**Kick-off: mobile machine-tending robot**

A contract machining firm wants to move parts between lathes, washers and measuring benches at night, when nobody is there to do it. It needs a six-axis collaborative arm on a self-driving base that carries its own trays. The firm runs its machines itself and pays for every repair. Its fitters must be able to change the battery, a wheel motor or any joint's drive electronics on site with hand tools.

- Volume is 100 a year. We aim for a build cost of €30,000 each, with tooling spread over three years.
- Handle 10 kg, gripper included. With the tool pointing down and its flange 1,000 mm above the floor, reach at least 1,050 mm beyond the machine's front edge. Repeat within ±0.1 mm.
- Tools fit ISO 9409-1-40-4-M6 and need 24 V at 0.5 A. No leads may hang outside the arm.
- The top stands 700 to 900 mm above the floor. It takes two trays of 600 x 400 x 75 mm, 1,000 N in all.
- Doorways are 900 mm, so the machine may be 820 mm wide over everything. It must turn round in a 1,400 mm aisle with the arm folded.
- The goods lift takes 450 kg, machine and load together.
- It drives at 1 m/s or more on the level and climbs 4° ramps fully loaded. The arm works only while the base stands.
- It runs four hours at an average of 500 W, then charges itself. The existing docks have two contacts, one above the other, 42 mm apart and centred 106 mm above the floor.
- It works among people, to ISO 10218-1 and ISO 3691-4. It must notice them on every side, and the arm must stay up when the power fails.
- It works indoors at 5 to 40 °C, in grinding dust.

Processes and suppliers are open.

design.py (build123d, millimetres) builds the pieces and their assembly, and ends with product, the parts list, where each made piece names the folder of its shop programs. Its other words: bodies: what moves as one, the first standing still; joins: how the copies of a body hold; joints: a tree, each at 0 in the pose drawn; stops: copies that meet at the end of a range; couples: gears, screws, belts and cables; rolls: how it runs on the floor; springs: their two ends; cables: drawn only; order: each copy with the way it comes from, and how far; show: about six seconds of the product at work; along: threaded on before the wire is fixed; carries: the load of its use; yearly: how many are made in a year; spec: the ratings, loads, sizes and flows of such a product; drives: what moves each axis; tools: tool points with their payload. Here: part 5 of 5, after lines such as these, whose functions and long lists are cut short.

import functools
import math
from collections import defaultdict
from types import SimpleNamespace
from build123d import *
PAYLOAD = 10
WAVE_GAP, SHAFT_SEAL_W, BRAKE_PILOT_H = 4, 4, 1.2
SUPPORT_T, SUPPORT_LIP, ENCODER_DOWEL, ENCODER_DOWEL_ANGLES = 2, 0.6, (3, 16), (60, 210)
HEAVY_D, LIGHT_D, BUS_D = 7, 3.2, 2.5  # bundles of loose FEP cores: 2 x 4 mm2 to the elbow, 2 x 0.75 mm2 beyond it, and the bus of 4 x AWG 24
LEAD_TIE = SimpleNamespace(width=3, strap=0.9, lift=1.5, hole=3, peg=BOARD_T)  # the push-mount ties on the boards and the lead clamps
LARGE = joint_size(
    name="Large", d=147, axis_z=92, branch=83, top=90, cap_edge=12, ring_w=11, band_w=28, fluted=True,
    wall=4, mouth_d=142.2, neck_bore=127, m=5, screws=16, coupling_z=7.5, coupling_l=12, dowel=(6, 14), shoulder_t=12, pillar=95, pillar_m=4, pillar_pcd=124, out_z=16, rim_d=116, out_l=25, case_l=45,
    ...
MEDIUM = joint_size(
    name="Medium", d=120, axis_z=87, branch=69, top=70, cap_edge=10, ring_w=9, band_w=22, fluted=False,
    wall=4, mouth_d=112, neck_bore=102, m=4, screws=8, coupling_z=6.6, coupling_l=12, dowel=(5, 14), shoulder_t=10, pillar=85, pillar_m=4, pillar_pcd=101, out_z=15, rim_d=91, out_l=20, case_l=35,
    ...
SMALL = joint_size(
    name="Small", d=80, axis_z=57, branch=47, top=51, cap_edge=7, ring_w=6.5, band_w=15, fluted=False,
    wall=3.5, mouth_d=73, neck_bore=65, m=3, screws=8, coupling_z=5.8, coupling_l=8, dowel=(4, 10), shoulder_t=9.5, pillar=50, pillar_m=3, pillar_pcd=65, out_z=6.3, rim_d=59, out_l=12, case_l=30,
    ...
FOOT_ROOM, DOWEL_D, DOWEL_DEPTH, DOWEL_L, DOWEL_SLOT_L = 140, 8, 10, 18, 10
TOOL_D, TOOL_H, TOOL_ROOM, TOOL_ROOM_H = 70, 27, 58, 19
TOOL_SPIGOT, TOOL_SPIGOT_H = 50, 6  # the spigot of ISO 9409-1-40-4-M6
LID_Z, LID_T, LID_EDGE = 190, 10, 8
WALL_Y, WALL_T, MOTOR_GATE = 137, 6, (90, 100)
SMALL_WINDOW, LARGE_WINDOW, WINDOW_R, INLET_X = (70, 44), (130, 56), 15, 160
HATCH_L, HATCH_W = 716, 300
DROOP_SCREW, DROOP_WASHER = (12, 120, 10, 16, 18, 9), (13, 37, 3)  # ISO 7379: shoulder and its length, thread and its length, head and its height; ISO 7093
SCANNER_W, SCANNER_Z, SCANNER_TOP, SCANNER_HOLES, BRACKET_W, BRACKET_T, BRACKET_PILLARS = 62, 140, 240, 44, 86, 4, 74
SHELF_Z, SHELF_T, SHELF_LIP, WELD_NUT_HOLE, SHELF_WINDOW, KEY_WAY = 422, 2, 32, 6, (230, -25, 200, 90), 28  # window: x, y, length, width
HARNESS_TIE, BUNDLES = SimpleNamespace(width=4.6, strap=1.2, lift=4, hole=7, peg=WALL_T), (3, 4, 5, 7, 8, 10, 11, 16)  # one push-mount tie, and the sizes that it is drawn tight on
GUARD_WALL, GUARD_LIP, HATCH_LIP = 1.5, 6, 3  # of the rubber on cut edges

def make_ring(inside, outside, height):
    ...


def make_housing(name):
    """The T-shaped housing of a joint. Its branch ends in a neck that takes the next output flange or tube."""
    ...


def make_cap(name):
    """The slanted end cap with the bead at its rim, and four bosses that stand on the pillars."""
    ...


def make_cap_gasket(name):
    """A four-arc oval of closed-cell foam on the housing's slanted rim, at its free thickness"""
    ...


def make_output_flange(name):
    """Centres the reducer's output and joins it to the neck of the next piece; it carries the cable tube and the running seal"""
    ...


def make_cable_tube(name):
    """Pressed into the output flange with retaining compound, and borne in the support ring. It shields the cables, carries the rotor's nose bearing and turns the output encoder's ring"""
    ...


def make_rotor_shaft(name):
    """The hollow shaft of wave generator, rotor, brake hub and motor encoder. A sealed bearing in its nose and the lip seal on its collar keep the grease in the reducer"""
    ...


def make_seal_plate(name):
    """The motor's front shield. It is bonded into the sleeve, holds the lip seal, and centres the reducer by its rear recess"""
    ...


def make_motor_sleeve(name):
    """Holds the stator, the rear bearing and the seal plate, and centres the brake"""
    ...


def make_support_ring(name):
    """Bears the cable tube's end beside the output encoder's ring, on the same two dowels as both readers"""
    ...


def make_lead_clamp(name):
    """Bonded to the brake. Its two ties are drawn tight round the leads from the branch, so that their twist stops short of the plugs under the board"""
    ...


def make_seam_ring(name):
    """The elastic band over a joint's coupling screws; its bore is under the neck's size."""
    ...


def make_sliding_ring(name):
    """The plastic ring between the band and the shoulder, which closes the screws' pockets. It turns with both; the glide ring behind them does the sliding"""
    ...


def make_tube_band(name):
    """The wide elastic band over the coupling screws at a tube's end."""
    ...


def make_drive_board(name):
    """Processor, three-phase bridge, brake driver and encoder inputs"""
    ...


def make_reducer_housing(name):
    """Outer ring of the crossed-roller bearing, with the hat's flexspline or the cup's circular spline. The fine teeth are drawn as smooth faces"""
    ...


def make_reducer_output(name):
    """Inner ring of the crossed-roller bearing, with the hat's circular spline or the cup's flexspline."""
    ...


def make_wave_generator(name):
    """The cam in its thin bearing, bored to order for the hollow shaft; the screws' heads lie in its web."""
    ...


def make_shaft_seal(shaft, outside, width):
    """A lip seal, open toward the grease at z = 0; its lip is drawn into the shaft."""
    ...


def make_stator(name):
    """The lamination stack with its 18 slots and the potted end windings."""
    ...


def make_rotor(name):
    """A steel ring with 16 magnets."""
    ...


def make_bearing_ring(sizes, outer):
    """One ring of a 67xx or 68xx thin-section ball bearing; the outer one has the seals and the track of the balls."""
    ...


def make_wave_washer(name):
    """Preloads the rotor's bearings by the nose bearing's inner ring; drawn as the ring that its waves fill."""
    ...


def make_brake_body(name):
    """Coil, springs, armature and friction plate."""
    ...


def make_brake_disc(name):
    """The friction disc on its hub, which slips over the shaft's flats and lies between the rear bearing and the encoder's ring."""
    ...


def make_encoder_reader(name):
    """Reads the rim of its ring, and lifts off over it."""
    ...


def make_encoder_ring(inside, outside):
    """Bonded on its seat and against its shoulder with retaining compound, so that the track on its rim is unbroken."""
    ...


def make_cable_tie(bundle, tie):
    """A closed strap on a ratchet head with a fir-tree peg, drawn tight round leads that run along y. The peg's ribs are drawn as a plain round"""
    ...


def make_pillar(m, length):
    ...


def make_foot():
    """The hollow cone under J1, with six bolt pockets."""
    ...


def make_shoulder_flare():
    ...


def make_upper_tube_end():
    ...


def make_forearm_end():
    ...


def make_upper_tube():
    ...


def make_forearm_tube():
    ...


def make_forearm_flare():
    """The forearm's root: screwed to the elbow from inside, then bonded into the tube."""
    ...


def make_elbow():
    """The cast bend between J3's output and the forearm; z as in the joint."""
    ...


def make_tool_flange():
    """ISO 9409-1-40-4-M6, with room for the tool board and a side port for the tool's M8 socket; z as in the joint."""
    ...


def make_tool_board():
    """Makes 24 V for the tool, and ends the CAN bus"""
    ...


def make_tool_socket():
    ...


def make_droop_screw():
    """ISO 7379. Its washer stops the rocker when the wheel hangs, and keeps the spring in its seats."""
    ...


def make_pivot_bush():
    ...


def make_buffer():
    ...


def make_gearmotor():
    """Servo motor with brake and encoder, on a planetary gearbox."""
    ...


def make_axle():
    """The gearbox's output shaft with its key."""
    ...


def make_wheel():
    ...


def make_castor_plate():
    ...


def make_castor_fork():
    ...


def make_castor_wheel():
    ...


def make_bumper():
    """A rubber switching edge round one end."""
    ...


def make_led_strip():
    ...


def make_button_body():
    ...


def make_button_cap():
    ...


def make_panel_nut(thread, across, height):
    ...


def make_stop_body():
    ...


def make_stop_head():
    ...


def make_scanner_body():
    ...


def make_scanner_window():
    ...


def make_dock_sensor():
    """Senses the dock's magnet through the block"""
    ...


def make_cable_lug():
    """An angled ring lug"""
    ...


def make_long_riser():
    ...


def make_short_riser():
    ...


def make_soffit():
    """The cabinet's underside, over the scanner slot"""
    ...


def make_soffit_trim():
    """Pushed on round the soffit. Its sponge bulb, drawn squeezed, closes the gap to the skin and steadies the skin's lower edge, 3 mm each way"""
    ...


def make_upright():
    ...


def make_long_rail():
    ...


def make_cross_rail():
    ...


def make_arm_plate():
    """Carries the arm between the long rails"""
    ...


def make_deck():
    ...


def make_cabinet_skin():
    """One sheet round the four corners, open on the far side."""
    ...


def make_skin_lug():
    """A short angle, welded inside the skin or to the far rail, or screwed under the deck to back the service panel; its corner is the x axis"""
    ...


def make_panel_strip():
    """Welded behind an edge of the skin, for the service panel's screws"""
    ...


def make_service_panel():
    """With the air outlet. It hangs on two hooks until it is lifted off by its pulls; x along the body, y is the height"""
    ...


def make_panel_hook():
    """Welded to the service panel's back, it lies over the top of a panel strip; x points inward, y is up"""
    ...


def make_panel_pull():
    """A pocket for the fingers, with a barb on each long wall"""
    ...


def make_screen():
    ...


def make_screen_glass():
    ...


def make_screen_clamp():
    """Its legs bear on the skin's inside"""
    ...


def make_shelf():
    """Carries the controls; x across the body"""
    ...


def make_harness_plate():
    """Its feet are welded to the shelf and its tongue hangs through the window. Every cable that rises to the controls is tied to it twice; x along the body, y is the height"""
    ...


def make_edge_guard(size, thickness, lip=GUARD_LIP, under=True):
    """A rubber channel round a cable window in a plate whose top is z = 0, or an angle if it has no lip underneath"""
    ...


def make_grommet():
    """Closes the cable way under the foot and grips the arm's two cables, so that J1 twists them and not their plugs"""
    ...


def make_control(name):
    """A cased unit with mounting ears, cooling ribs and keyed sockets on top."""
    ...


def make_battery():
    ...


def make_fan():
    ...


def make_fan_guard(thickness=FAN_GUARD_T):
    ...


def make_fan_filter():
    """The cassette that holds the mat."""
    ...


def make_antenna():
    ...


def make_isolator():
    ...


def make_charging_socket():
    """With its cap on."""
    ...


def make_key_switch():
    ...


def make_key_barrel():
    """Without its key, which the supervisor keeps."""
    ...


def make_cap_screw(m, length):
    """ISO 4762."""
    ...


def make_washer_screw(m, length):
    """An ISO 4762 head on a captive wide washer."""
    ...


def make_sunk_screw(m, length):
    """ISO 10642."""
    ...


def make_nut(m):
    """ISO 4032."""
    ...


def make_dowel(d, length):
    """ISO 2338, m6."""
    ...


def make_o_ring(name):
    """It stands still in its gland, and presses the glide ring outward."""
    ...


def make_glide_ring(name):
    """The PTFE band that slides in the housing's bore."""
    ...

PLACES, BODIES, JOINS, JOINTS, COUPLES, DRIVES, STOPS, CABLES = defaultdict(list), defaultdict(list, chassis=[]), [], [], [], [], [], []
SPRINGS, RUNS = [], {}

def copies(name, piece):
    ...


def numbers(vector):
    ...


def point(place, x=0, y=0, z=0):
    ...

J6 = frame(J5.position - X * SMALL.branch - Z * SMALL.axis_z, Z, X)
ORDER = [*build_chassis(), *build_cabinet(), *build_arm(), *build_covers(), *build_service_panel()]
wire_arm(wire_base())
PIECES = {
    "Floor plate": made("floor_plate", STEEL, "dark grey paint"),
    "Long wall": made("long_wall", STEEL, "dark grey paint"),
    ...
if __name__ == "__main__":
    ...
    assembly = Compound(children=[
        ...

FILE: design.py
        *copies("Long riser", make_long_riser()),  # Long riser
        *copies("Short riser", make_short_riser()),  # Short riser
        *copies("Soffit", make_soffit()),  # Soffit
        *copies("Upright", make_upright()),  # Upright
        *copies("Long rail", make_long_rail()),  # Long rail
        *copies("Cross rail", make_cross_rail()),  # Cross rail
        *copies("Arm plate", make_arm_plate()),  # Arm plate
        *copies("Shelf", make_shelf()),  # Shelf
        *copies("Harness plate", make_harness_plate()),  # Harness plate
        *copies("Cabinet skin", make_cabinet_skin()),  # Cabinet skin
        *copies("Skin lug", make_skin_lug()),  # Skin lug
        *copies("Rail lug", make_skin_lug()),  # Rail lug
        *copies("Panel hook", make_panel_hook()),  # Panel hook
        *copies("Panel strip", make_panel_strip()),  # Panel strip
        *copies("Service panel", make_service_panel()),  # Service panel
        *copies("Screen clamp", make_screen_clamp()),  # Screen clamp
        *copies("Deck", make_deck()),  # Deck
        *copies("Foot", make_foot()),  # Foot
        *copies("Shoulder flare", make_shoulder_flare()),  # Shoulder flare
        *copies("Upper tube", make_upper_tube()),  # Upper tube
        *copies("Upper tube end", make_upper_tube_end()),  # Upper tube end
        *copies("Elbow", make_elbow()),  # Elbow
        *copies("Forearm flare", make_forearm_flare()),  # Forearm flare
        *copies("Forearm tube", make_forearm_tube()),  # Forearm tube
        *copies("Forearm end", make_forearm_end()),  # Forearm end
        *copies("Tool flange", make_tool_flange()),  # Tool flange
        *copies("Tool board", make_tool_board()),  # Tool board
        *copies("Shoulder seam ring", make_seam_ring("Large")),  # Shoulder seam ring
        *copies("Large housing", make_housing("Large")),  # Large housing
        *copies("Large cap", make_cap("Large")),  # Large cap
        *copies("Large cap gasket", make_cap_gasket("Large")),  # Large cap gasket
        *copies("Large output flange", make_output_flange("Large")),  # Large output flange
        *copies("Large cable tube", make_cable_tube("Large")),  # Large cable tube
        *copies("Large rotor shaft", make_rotor_shaft("Large")),  # Large rotor shaft
        *copies("Large motor sleeve", make_motor_sleeve("Large")),  # Large motor sleeve
        *copies("Large seal plate", make_seal_plate("Large")),  # Large seal plate
        *copies("Large support ring", make_support_ring("Large")),  # Large support ring
        *copies("Large lead clamp", make_lead_clamp("Large")),  # Large lead clamp
        *copies("Large seam ring", make_seam_ring("Large")),  # Large seam ring
        *copies("Large sliding ring", make_sliding_ring("Large")),  # Large sliding ring
        *copies("Large tube band", make_tube_band("Large")),  # Large tube band
        *copies("Large drive board", make_drive_board("Large")),  # Large drive board
        *copies("Large reducer", make_reducer_housing("Large")),  # Large reducer
        *copies("Large reducer output", make_reducer_output("Large")),  # Large reducer output
        *copies("Large wave generator", make_wave_generator("Large")),  # Large wave generator
        *copies("Large stator", make_stator("Large")),  # Large stator
        *copies("Large rotor", make_rotor("Large")),  # Large rotor
        *copies("Large bearing outer ring", make_bearing_ring(LARGE.bearing, outer=True)),  # Large bearing outer ring
        *copies("Large bearing inner ring", make_bearing_ring(LARGE.bearing, outer=False)),  # Large bearing inner ring
        *copies("Large tube bearing outer ring", make_bearing_ring(LARGE.support, outer=True)),  # Large tube bearing outer ring
        *copies("Large tube bearing inner ring", make_bearing_ring(LARGE.support, outer=False)),  # Large tube bearing inner ring
        *copies("Large nose bearing outer ring", make_bearing_ring(LARGE.nose, outer=True)),  # Large nose bearing outer ring
        *copies("Large nose bearing inner ring", make_bearing_ring(LARGE.nose, outer=False)),  # Large nose bearing inner ring
        *copies("Large shaft seal", make_shaft_seal(LARGE.collar_d, LARGE.seal_d, SHAFT_SEAL_W)),  # Large shaft seal
        *copies("Large wave washer", make_wave_washer("Large")),  # Large wave washer
        *copies("Large O-ring", make_o_ring("Large")),  # Large O-ring
        *copies("Large glide ring", make_glide_ring("Large")),  # Large glide ring
        *copies("Base brake", make_brake_body("Large")),  # Base brake
        *copies("Base brake disc", make_brake_disc("Large")),  # Base brake disc
        *copies("Large brake", make_brake_body("Large")),  # Large brake
        *copies("Large brake disc", make_brake_disc("Large")),  # Large brake disc
        *copies("Large motor encoder", make_encoder_reader("Large")),  # Large motor encoder
        *copies("Large output encoder", make_encoder_reader("Large")),  # Large output encoder
        *copies("Large motor encoder ring", make_encoder_ring(LARGE.ring_seat, LARGE.ring_d)),  # Large motor encoder ring
        *copies("Large output encoder ring", make_encoder_ring(LARGE.tube_seat, LARGE.ring_d)),  # Large output encoder ring
        *copies("Large pillar", make_pillar(LARGE.pillar_m, LARGE.pillar)),  # Large pillar
        *copies("Medium housing", make_housing("Medium")),  # Medium housing
        *copies("Medium cap", make_cap("Medium")),  # Medium cap
        *copies("Medium cap gasket", make_cap_gasket("Medium")),  # Medium cap gasket
        *copies("Medium output flange", make_output_flange("Medium")),  # Medium output flange
        *copies("Medium cable tube", make_cable_tube("Medium")),  # Medium cable tube
        *copies("Medium rotor shaft", make_rotor_shaft("Medium")),  # Medium rotor shaft
        *copies("Medium motor sleeve", make_motor_sleeve("Medium")),  # Medium motor sleeve
        *copies("Medium seal plate", make_seal_plate("Medium")),  # Medium seal plate
        *copies("Medium support ring", make_support_ring("Medium")),  # Medium support ring
        *copies("Medium lead clamp", make_lead_clamp("Medium")),  # Medium lead clamp
        *copies("Medium seam ring", make_seam_ring("Medium")),  # Medium seam ring
        *copies("Medium sliding ring", make_sliding_ring("Medium")),  # Medium sliding ring
        *copies("Medium tube band", make_tube_band("Medium")),  # Medium tube band
        *copies("Medium drive board", make_drive_board("Medium")),  # Medium drive board
        *copies("Medium reducer", make_reducer_housing("Medium")),  # Medium reducer
        *copies("Medium reducer output", make_reducer_output("Medium")),  # Medium reducer output
        *copies("Medium wave generator", make_wave_generator("Medium")),  # Medium wave generator
        *copies("Medium stator", make_stator("Medium")),  # Medium stator
        *copies("Medium rotor", make_rotor("Medium")),  # Medium rotor
        *copies("Medium bearing outer ring", make_bearing_ring(MEDIUM.bearing, outer=True)),  # Medium bearing outer ring
        *copies("Medium bearing inner ring", make_bearing_ring(MEDIUM.bearing, outer=False)),  # Medium bearing inner ring
        *copies("Medium tube bearing outer ring", make_bearing_ring(MEDIUM.support, outer=True)),  # Medium tube bearing outer ring
        *copies("Medium tube bearing inner ring", make_bearing_ring(MEDIUM.support, outer=False)),  # Medium tube bearing inner ring
        *copies("Medium nose bearing outer ring", make_bearing_ring(MEDIUM.nose, outer=True)),  # Medium nose bearing outer ring
        *copies("Medium nose bearing inner ring", make_bearing_ring(MEDIUM.nose, outer=False)),  # Medium nose bearing inner ring
        *copies("Medium shaft seal", make_shaft_seal(MEDIUM.collar_d, MEDIUM.seal_d, SHAFT_SEAL_W)),  # Medium shaft seal
        *copies("Medium wave washer", make_wave_washer("Medium")),  # Medium wave washer
        *copies("Medium O-ring", make_o_ring("Medium")),  # Medium O-ring
        *copies("Medium glide ring", make_glide_ring("Medium")),  # Medium glide ring
        *copies("Medium brake", make_brake_body("Medium")),  # Medium brake
        *copies("Medium brake disc", make_brake_disc("Medium")),  # Medium brake disc
        *copies("Medium motor encoder", make_encoder_reader("Medium")),  # Medium motor encoder
        *copies("Medium output encoder", make_encoder_reader("Medium")),  # Medium output encoder
        *copies("Medium motor encoder ring", make_encoder_ring(MEDIUM.ring_seat, MEDIUM.ring_d)),  # Medium motor encoder ring
        *copies("Medium output encoder ring", make_encoder_ring(MEDIUM.tube_seat, MEDIUM.ring_d)),  # Medium output encoder ring
        *copies("Medium pillar", make_pillar(MEDIUM.pillar_m, MEDIUM.pillar)),  # Medium pillar
        *copies("Small housing", make_housing("Small")),  # Small housing
        *copies("Small cap", make_cap("Small")),  # Small cap
        *copies("Small cap gasket", make_cap_gasket("Small")),  # Small cap gasket
        *copies("Small output flange", make_output_flange("Small")),  # Small output flange
        *copies("Small cable tube", make_cable_tube("Small")),  # Small cable tube
        *copies("Small rotor shaft", make_rotor_shaft("Small")),  # Small rotor shaft
        *copies("Small motor sleeve", make_motor_sleeve("Small")),  # Small motor sleeve
        *copies("Small seal plate", make_seal_plate("Small")),  # Small seal plate
        *copies("Small support ring", make_support_ring("Small")),  # Small support ring
        *copies("Small lead clamp", make_lead_clamp("Small")),  # Small lead clamp

        *copies("Small seam ring", make_seam_ring("Small")),  # Small seam ring
        *copies("Small sliding ring", make_sliding_ring("Small")),  # Small sliding ring
        *copies("Small tube band", make_tube_band("Small")),  # Small tube band
        *copies("Small drive board", make_drive_board("Small")),  # Small drive board
        *copies("Small reducer", make_reducer_housing("Small")),  # Small reducer
        *copies("Small reducer output", make_reducer_output("Small")),  # Small reducer output
        *copies("Small wave generator", make_wave_generator("Small")),  # Small wave generator
        *copies("Small stator", make_stator("Small")),  # Small stator
        *copies("Small rotor", make_rotor("Small")),  # Small rotor
        *copies("Small bearing outer ring", make_bearing_ring(SMALL.bearing, outer=True)),  # Small bearing outer ring
        *copies("Small bearing inner ring", make_bearing_ring(SMALL.bearing, outer=False)),  # Small bearing inner ring
        *copies("Small tube bearing outer ring", make_bearing_ring(SMALL.support, outer=True)),  # Small tube bearing outer ring
        *copies("Small tube bearing inner ring", make_bearing_ring(SMALL.support, outer=False)),  # Small tube bearing inner ring
        *copies("Small nose bearing outer ring", make_bearing_ring(SMALL.nose, outer=True)),  # Small nose bearing outer ring
        *copies("Small nose bearing inner ring", make_bearing_ring(SMALL.nose, outer=False)),  # Small nose bearing inner ring
        *copies("Small shaft seal", make_shaft_seal(SMALL.collar_d, SMALL.seal_d, SHAFT_SEAL_W)),  # Small shaft seal
        *copies("Small wave washer", make_wave_washer("Small")),  # Small wave washer
        *copies("Small O-ring", make_o_ring("Small")),  # Small O-ring
        *copies("Small glide ring", make_glide_ring("Small")),  # Small glide ring
        *copies("Small brake", make_brake_body("Small")),  # Small brake
        *copies("Small brake disc", make_brake_disc("Small")),  # Small brake disc
        *copies("Small motor encoder", make_encoder_reader("Small")),  # Small motor encoder
        *copies("Small output encoder", make_encoder_reader("Small")),  # Small output encoder
        *copies("Small motor encoder ring", make_encoder_ring(SMALL.ring_seat, SMALL.ring_d)),  # Small motor encoder ring
        *copies("Small output encoder ring", make_encoder_ring(SMALL.tube_seat, SMALL.ring_d)),  # Small output encoder ring
        *copies("Small pillar", make_pillar(SMALL.pillar_m, SMALL.pillar)),  # Small pillar
        *copies("Screw M8x12", make_cap_screw(8, 12)),  # Screw M8x12
        *copies("Screw M5x16", make_cap_screw(5, 16)),  # Screw M5x16
        *copies("Screw M8x20", make_cap_screw(8, 20)),  # Screw M8x20
        *copies("Screw M4x6", make_cap_screw(4, 6)),  # Screw M4x6
        *copies("Screw M4x8", make_cap_screw(4, 8)),  # Screw M4x8
        *copies("Screw M6x10", make_cap_screw(6, 10)),  # Screw M6x10
        *copies("Screw M4x10", make_cap_screw(4, 10)),  # Screw M4x10
        *copies("Screw M3x8", make_cap_screw(3, 8)),  # Screw M3x8
        *copies("Screw M10x80", make_cap_screw(10, 80)),  # Screw M10x80
        *copies("Washer screw M4x10", make_washer_screw(4, 10)),  # Washer screw M4x10
        *copies("Droop screw", make_droop_screw()),  # Droop screw
        *copies("Droop washer", make_ring(*DROOP_WASHER)),  # Droop washer
        *copies("Screw M8x16", make_cap_screw(8, 16)),  # Screw M8x16
        *copies("Cover screw M4x45", make_cap_screw(4, 45)),  # Cover screw M4x45
        *copies("Nut M4", make_nut(4)),  # Nut M4
        *copies("Screw M4x20", make_cap_screw(4, 20)),  # Screw M4x20
        *copies("Screw M5x25", make_cap_screw(5, 25)),  # Screw M5x25
        *copies("Screw M5x45", make_cap_screw(5, 45)),  # Screw M5x45
        *copies("Screw M4x35", make_cap_screw(4, 35)),  # Screw M4x35
        *copies("Screw M6x12", make_cap_screw(6, 12)),  # Screw M6x12
        *copies("Screw M5x20", make_cap_screw(5, 20)),  # Screw M5x20
        *copies("Screw M3x30", make_cap_screw(3, 30)),  # Screw M3x30
        *copies("Screw M4x16", make_cap_screw(4, 16)),  # Screw M4x16
        *copies("Screw M3x12", make_cap_screw(3, 12)),  # Screw M3x12
        *copies("Screw M3x20", make_cap_screw(3, 20)),  # Screw M3x20
        *copies("Screw M8x35", make_cap_screw(8, 35)),  # Screw M8x35
        *copies("Screw M5x12", make_cap_screw(5, 12)),  # Screw M5x12
        *copies("Screw M4x12", make_cap_screw(4, 12)),  # Screw M4x12
        *copies("Screw M3x10", make_cap_screw(3, 10)),  # Screw M3x10
        *copies("Cover screw M4x8", make_cap_screw(4, 8)),  # Cover screw M4x8
        *copies("Cover screw M3x8", make_cap_screw(3, 8)),  # Cover screw M3x8
        *copies("Brass screw M5x35", make_sunk_screw(5, 35)),  # Brass screw M5x35
        *copies("Brass nut M5", make_nut(5)),  # Brass nut M5
        *copies("Brass screw M5x16", make_sunk_screw(5, 16)),  # Brass screw M5x16
        *copies("Nut M5", make_nut(5)),  # Nut M5
        *copies("Cover screw M5x8", make_cap_screw(5, 8)),  # Cover screw M5x8
        *copies("Spacer 12", make_ring(3.2, 6, 12)),  # Spacer 12
        *copies("Spacer 3", make_ring(3.2, 6, 3)),  # Spacer 3
        *copies("Tool socket", make_tool_socket()),  # Tool socket
        *copies("Scanner pillar", make_pillar(3, LID_Z - SCANNER_Z)),  # Scanner pillar
        *copies("Weld nut", make_panel_nut(4, 9, 3.5)),  # Weld nut
        *copies("Cable lug", make_cable_lug()),  # Cable lug
        *copies("Edge guard", make_edge_guard(SHELF_WINDOW[2:], SHELF_T)),  # Edge guard
        *copies("Window guard 70", make_edge_guard(SMALL_WINDOW, WALL_T)),  # Window guard 70
        *copies("Window guard 130", make_edge_guard(LARGE_WINDOW, WALL_T)),  # Window guard 130
        *copies("Hatch guard", make_edge_guard((HATCH_L, HATCH_W), LID_T, HATCH_LIP, under=False)),  # Hatch guard
        *copies("Soffit trim", make_soffit_trim()),  # Soffit trim
        *copies("Harness tie 3", make_cable_tie(3, HARNESS_TIE)),  # Harness tie 3
        *copies("Harness tie 4", make_cable_tie(4, HARNESS_TIE)),  # Harness tie 4
        *copies("Harness tie 5", make_cable_tie(5, HARNESS_TIE)),  # Harness tie 5
        *copies("Harness tie 7", make_cable_tie(7, HARNESS_TIE)),  # Harness tie 7
        *copies("Harness tie 8", make_cable_tie(8, HARNESS_TIE)),  # Harness tie 8
        *copies("Harness tie 10", make_cable_tie(10, HARNESS_TIE)),  # Harness tie 10
        *copies("Harness tie 11", make_cable_tie(11, HARNESS_TIE)),  # Harness tie 11
        *copies("Harness tie 16", make_cable_tie(16, HARNESS_TIE)),  # Harness tie 16
        *copies("Grommet", make_grommet()),  # Grommet
        *copies("Fan guard", make_fan_guard()),  # Fan guard
        *copies("Fan filter", make_fan_filter()),  # Fan filter
        *copies("Panel pull", make_panel_pull()),  # Panel pull
        *copies("Antenna", make_antenna()),  # Antenna
        *copies("Dock sensor", make_dock_sensor()),  # Dock sensor
        *copies("Dowel", make_dowel(DOWEL_D, DOWEL_L)),  # Dowel
        *copies("Dowel 6x14", make_dowel(*LARGE.dowel)),  # Dowel 6x14
        *copies("Dowel 5x14", make_dowel(*MEDIUM.dowel)),  # Dowel 5x14
        *copies("Dowel 4x10", make_dowel(*SMALL.dowel)),  # Dowel 4x10
        *copies("Dowel 3x16", make_dowel(*ENCODER_DOWEL)),  # Dowel 3x16
        *copies("Lead tie 7", make_cable_tie(HEAVY_D, LEAD_TIE)),  # Lead tie 7
        *copies("Lead tie 3.2", make_cable_tie(LIGHT_D, LEAD_TIE)),  # Lead tie 3.2
        *copies("Lead tie 2.5", make_cable_tie(BUS_D, LEAD_TIE)),  # Lead tie 2.5
        *copies("Castor plate", make_castor_plate()),  # Castor plate
        *copies("Castor fork", make_castor_fork()),  # Castor fork
        *copies("Castor wheel", make_castor_wheel()),  # Castor wheel
        *copies("Gearmotor", make_gearmotor()),  # Gearmotor
        *copies("Gearmotor shaft", make_axle()),  # Gearmotor shaft
        *copies("Wheel", make_wheel()),  # Wheel
        *copies("Axle washer", make_ring(8.4, 23, 4)),  # Axle washer
        *copies("Pivot bush", make_pivot_bush()),  # Pivot bush
        *copies("Buffer", make_buffer()),  # Buffer
        *copies("Bumper", make_bumper()),  # Bumper
        *copies("LED strip", make_led_strip()),  # LED strip
        *copies("Scanner", make_scanner_body()),  # Scanner
        *copies("Scanner window", make_scanner_window()),  # Scanner window
        *copies("Power button", make_button_body()),  # Power button
        *copies("Power button head", make_button_cap()),  # Power button head
        *copies("Reset button", make_button_body()),  # Reset button
        *copies("Reset button head", make_button_cap()),  # Reset button head
        *copies("Stop button", make_stop_body()),  # Stop button
        *copies("Stop button head", make_stop_head()),  # Stop button head
        *copies("Panel nut M19", make_panel_nut(19, 22, 3)),  # Panel nut M19
        *copies("Panel nut M22", make_panel_nut(22, 26, 5)),  # Panel nut M22
        *copies("Isolator", make_isolator()),  # Isolator
        *copies("Charging socket", make_charging_socket()),  # Charging socket
        *copies("Key switch", make_key_switch()),  # Key switch
        *copies("Key switch barrel", make_key_barrel()),  # Key switch barrel
        *copies("Screen", make_screen()),  # Screen
        *copies("Screen glass", make_screen_glass()),  # Screen glass
        *copies("Fan", make_fan()),  # Fan
        *copies("Battery", make_battery()),  # Battery
        *copies("Arm controller", make_control("Arm controller")),  # Arm controller
        *copies("Computer", make_control("Computer")),  # Computer
        *copies("Safety controller", make_control("Safety controller")),  # Safety controller
        *copies("Converter", make_control("Converter")),  # Converter
        *copies("Router", make_control("Router")),  # Router
        *copies("Speaker", make_control("Speaker")),  # Speaker
        *copies("Wheel driver", make_control("Wheel driver")),  # Wheel driver
        *copies("Contactor", make_control("Contactor")),  # Contactor
        *copies("Fuse block", make_control("Fuse block")),  # Fuse block
    ])

# Rails
#   The battery (48 V, 50 Ah, own 80 A fuse) is switched on by the power button, and tells the computer its charge, temperature and faults over CAN. It feeds isolator and fuse block.
#   48 V drives, 40 A fuse: fuse block - contactor 1 - contactor 2 - both wheel drivers (15 A each) and the arm controller (25 A). The contactors break the plus lead only.
#   The base travels only while the arm is stowed, so these never draw together.
#   48 V arm logic, 3 A fuse, not switched: fuse block - arm controller.  48 V, 10 A fuse, not switched: fuse block - converter.
#   24 V, 10 A: converter - computer, safety controller, router and both fans, which blow filtered air in. Red cables of the drives and of these rails hold both leads.
#   Charging, 45 A: the two plates - contactor 3, both poles - the battery's charge relay. The safety controller closes the contactor only while the dock sensor sees the dock
#   and the wheels stand, after the computer has asked for it, and checks its mirror contact; the relay stops the current before the robot leaves.
#   Charging a flat battery, 25 A: the socket on the far side - the battery's own fused port (orange, both leads). It needs no 24 V: the charger's voltage wakes the protection board,
#   which then reports the charger over CAN, and the base stays still.
# Loads and inputs
#   Wheel motors: phases and brake (orange) and encoder (green) to their drivers, whose bus (green) goes to the computer.
#   Each driver's yellow cable brings its 24 V for logic and brake and the safe stop, and takes the wheel's speed back to the safety controller.
#   Arm: the 48 V pair (red) and the bus (green) run from the arm controller from drive board to drive board, through each cable tube.
#   The pair is 4 mm2 behind the controller's 30 A fuse as far as the elbow, and 0.75 mm2 behind a 10 A fuse on the elbow's board beyond it.
#   The bus has four cores of AWG 24 in JST ZE plugs (100 V, 2 A; the pack reaches 58.4 V): the CAN pair; LOGIC (48 V, 1 A fuse, not switched) for the boards, the encoders and the tool;
#   SAFE (48 V, 2 A fuse), the brakes' only supply, which the safety controller switches through the arm controller's safe inputs (yellow).
#   The six brakes draw 1.07 A at most while they lift; each board then pulses its coil down to 24 V, and SAFE carries 0.3 A.
#   Each board drives its motor (black; 32 A peak on 2 x 1.3 mm2 a phase in the large joints, 20 A in the elbow, 8.5 A on 0.75 mm2 in the wrists) and its brake (red),
#   and reads both encoders (grey), the winding's thermistor (white) and its own, by which it limits the current.
#   The bus ends on the tool board, which gives the tool's socket 24 V at 0.6 A from LOGIC, behind a 1 A fuse, and the CAN pair.
#   The computer serves the screen, the speaker and the four lights, and gets both scanners' range data through the router (green), whose two antennas stand outside the skin.
#   The leads of lights and bumpers are set in silicone where they pass the covers, which is not drawn
# Stops (all inputs yellow, to the safety controller)
#   A scanner's field or a bumper: the drives brake on a ramp and hold still under power; tool, encoders and controllers stay on.
#   Either stop button, a drive that fails to stop, or the arm past a safety-rated limit, which its controller reports: after the ramp SAFE and both contactors drop, and the brakes close on standing motors. The reset button ends it.
#   The base's ramp is 1.2 m/s2, one second from full speed; on a slope it keeps to half speed and brakes at 0.6 m/s2.
#   The arm's ramp is half a second at most, since the controller lowers the joints' top speeds with reach and load: stretched with 10 kg, J1 to 80 and J2 to 25 degrees a second.
#   J1 puts 100 N m at most into the arm, and its brake alone, when the power fails, 80. That is 130 N m about the middle of the axle, where the tyres hold 175 at a friction of 0.6.
#   SAFE is live only while both contactors are closed, so no arm brake lifts without its motor holding. The arm is guided by hand under power;
#   without power a joint is forced against its brake, which slips and holds again.
#   The key switch on the far side, while it is held turned, lifts the two wheel brakes and no other, so that the base can be pushed. With a flat battery, each is lifted by its lever.
product = {
    "name": "Mobile manipulator: six-axis collaborative arm on a differential-drive base",
    "yearly": 100,
    "pieces": PIECES,
    "bodies": dict(BODIES),
    "joins": JOINS,
    "joints": JOINTS,
    "stops": STOPS,
    "springs": SPRINGS,
    "couples": COUPLES,
    "drives": DRIVES,
    "tools": [{"on": "Tool flange-1", "at": numbers(point(J6, z=-TOOL_H - TOOL_SPIGOT_H)), "payload_kg": PAYLOAD}],
    "rolls": {"along": [1, 0, 0], "wheels": [["left wheel", "Wheel-1"], ["right wheel", "Wheel-2"], *[[f"castor roll {k}", f"Castor wheel-{k}"] for k in range(1, 5)]]},
    "cables": CABLES,
    "order": ORDER,
    "carries": [{"on": ["Deck-1"], "newtons": 1000}],
    "show": [
        {"move": {"roll": 500}, "seconds": 1.2},
        {"move": {"base": 100, "shoulder": -20, "elbow": 10, "wrist 1": -10, "wrist 3": 180}, "seconds": 1.4},
        {"move": {"shoulder": -45, "elbow": 5, "wrist 1": -40, "wrist 2": 25}, "seconds": 1},
        {"move": {"base": 30, "shoulder": -5, "elbow": 10, "wrist 1": 5, "wrist 2": 0, "wrist 3": 0}, "seconds": 1.2},
        {"move": {"base": 0, "shoulder": -25, "elbow": -18, "wrist 1": -43, "wrist 3": -200}, "seconds": 1.2},
        {"move": {"shoulder": 0, "elbow": 0, "wrist 1": 0, "wrist 3": 0}, "seconds": 1},
    ],
    "spec": {"grams": 280000, "volts": 48, "watts": 500, "run_hours": 4, "mates": [["Tool flange-1", "PCD 40"]]},
}
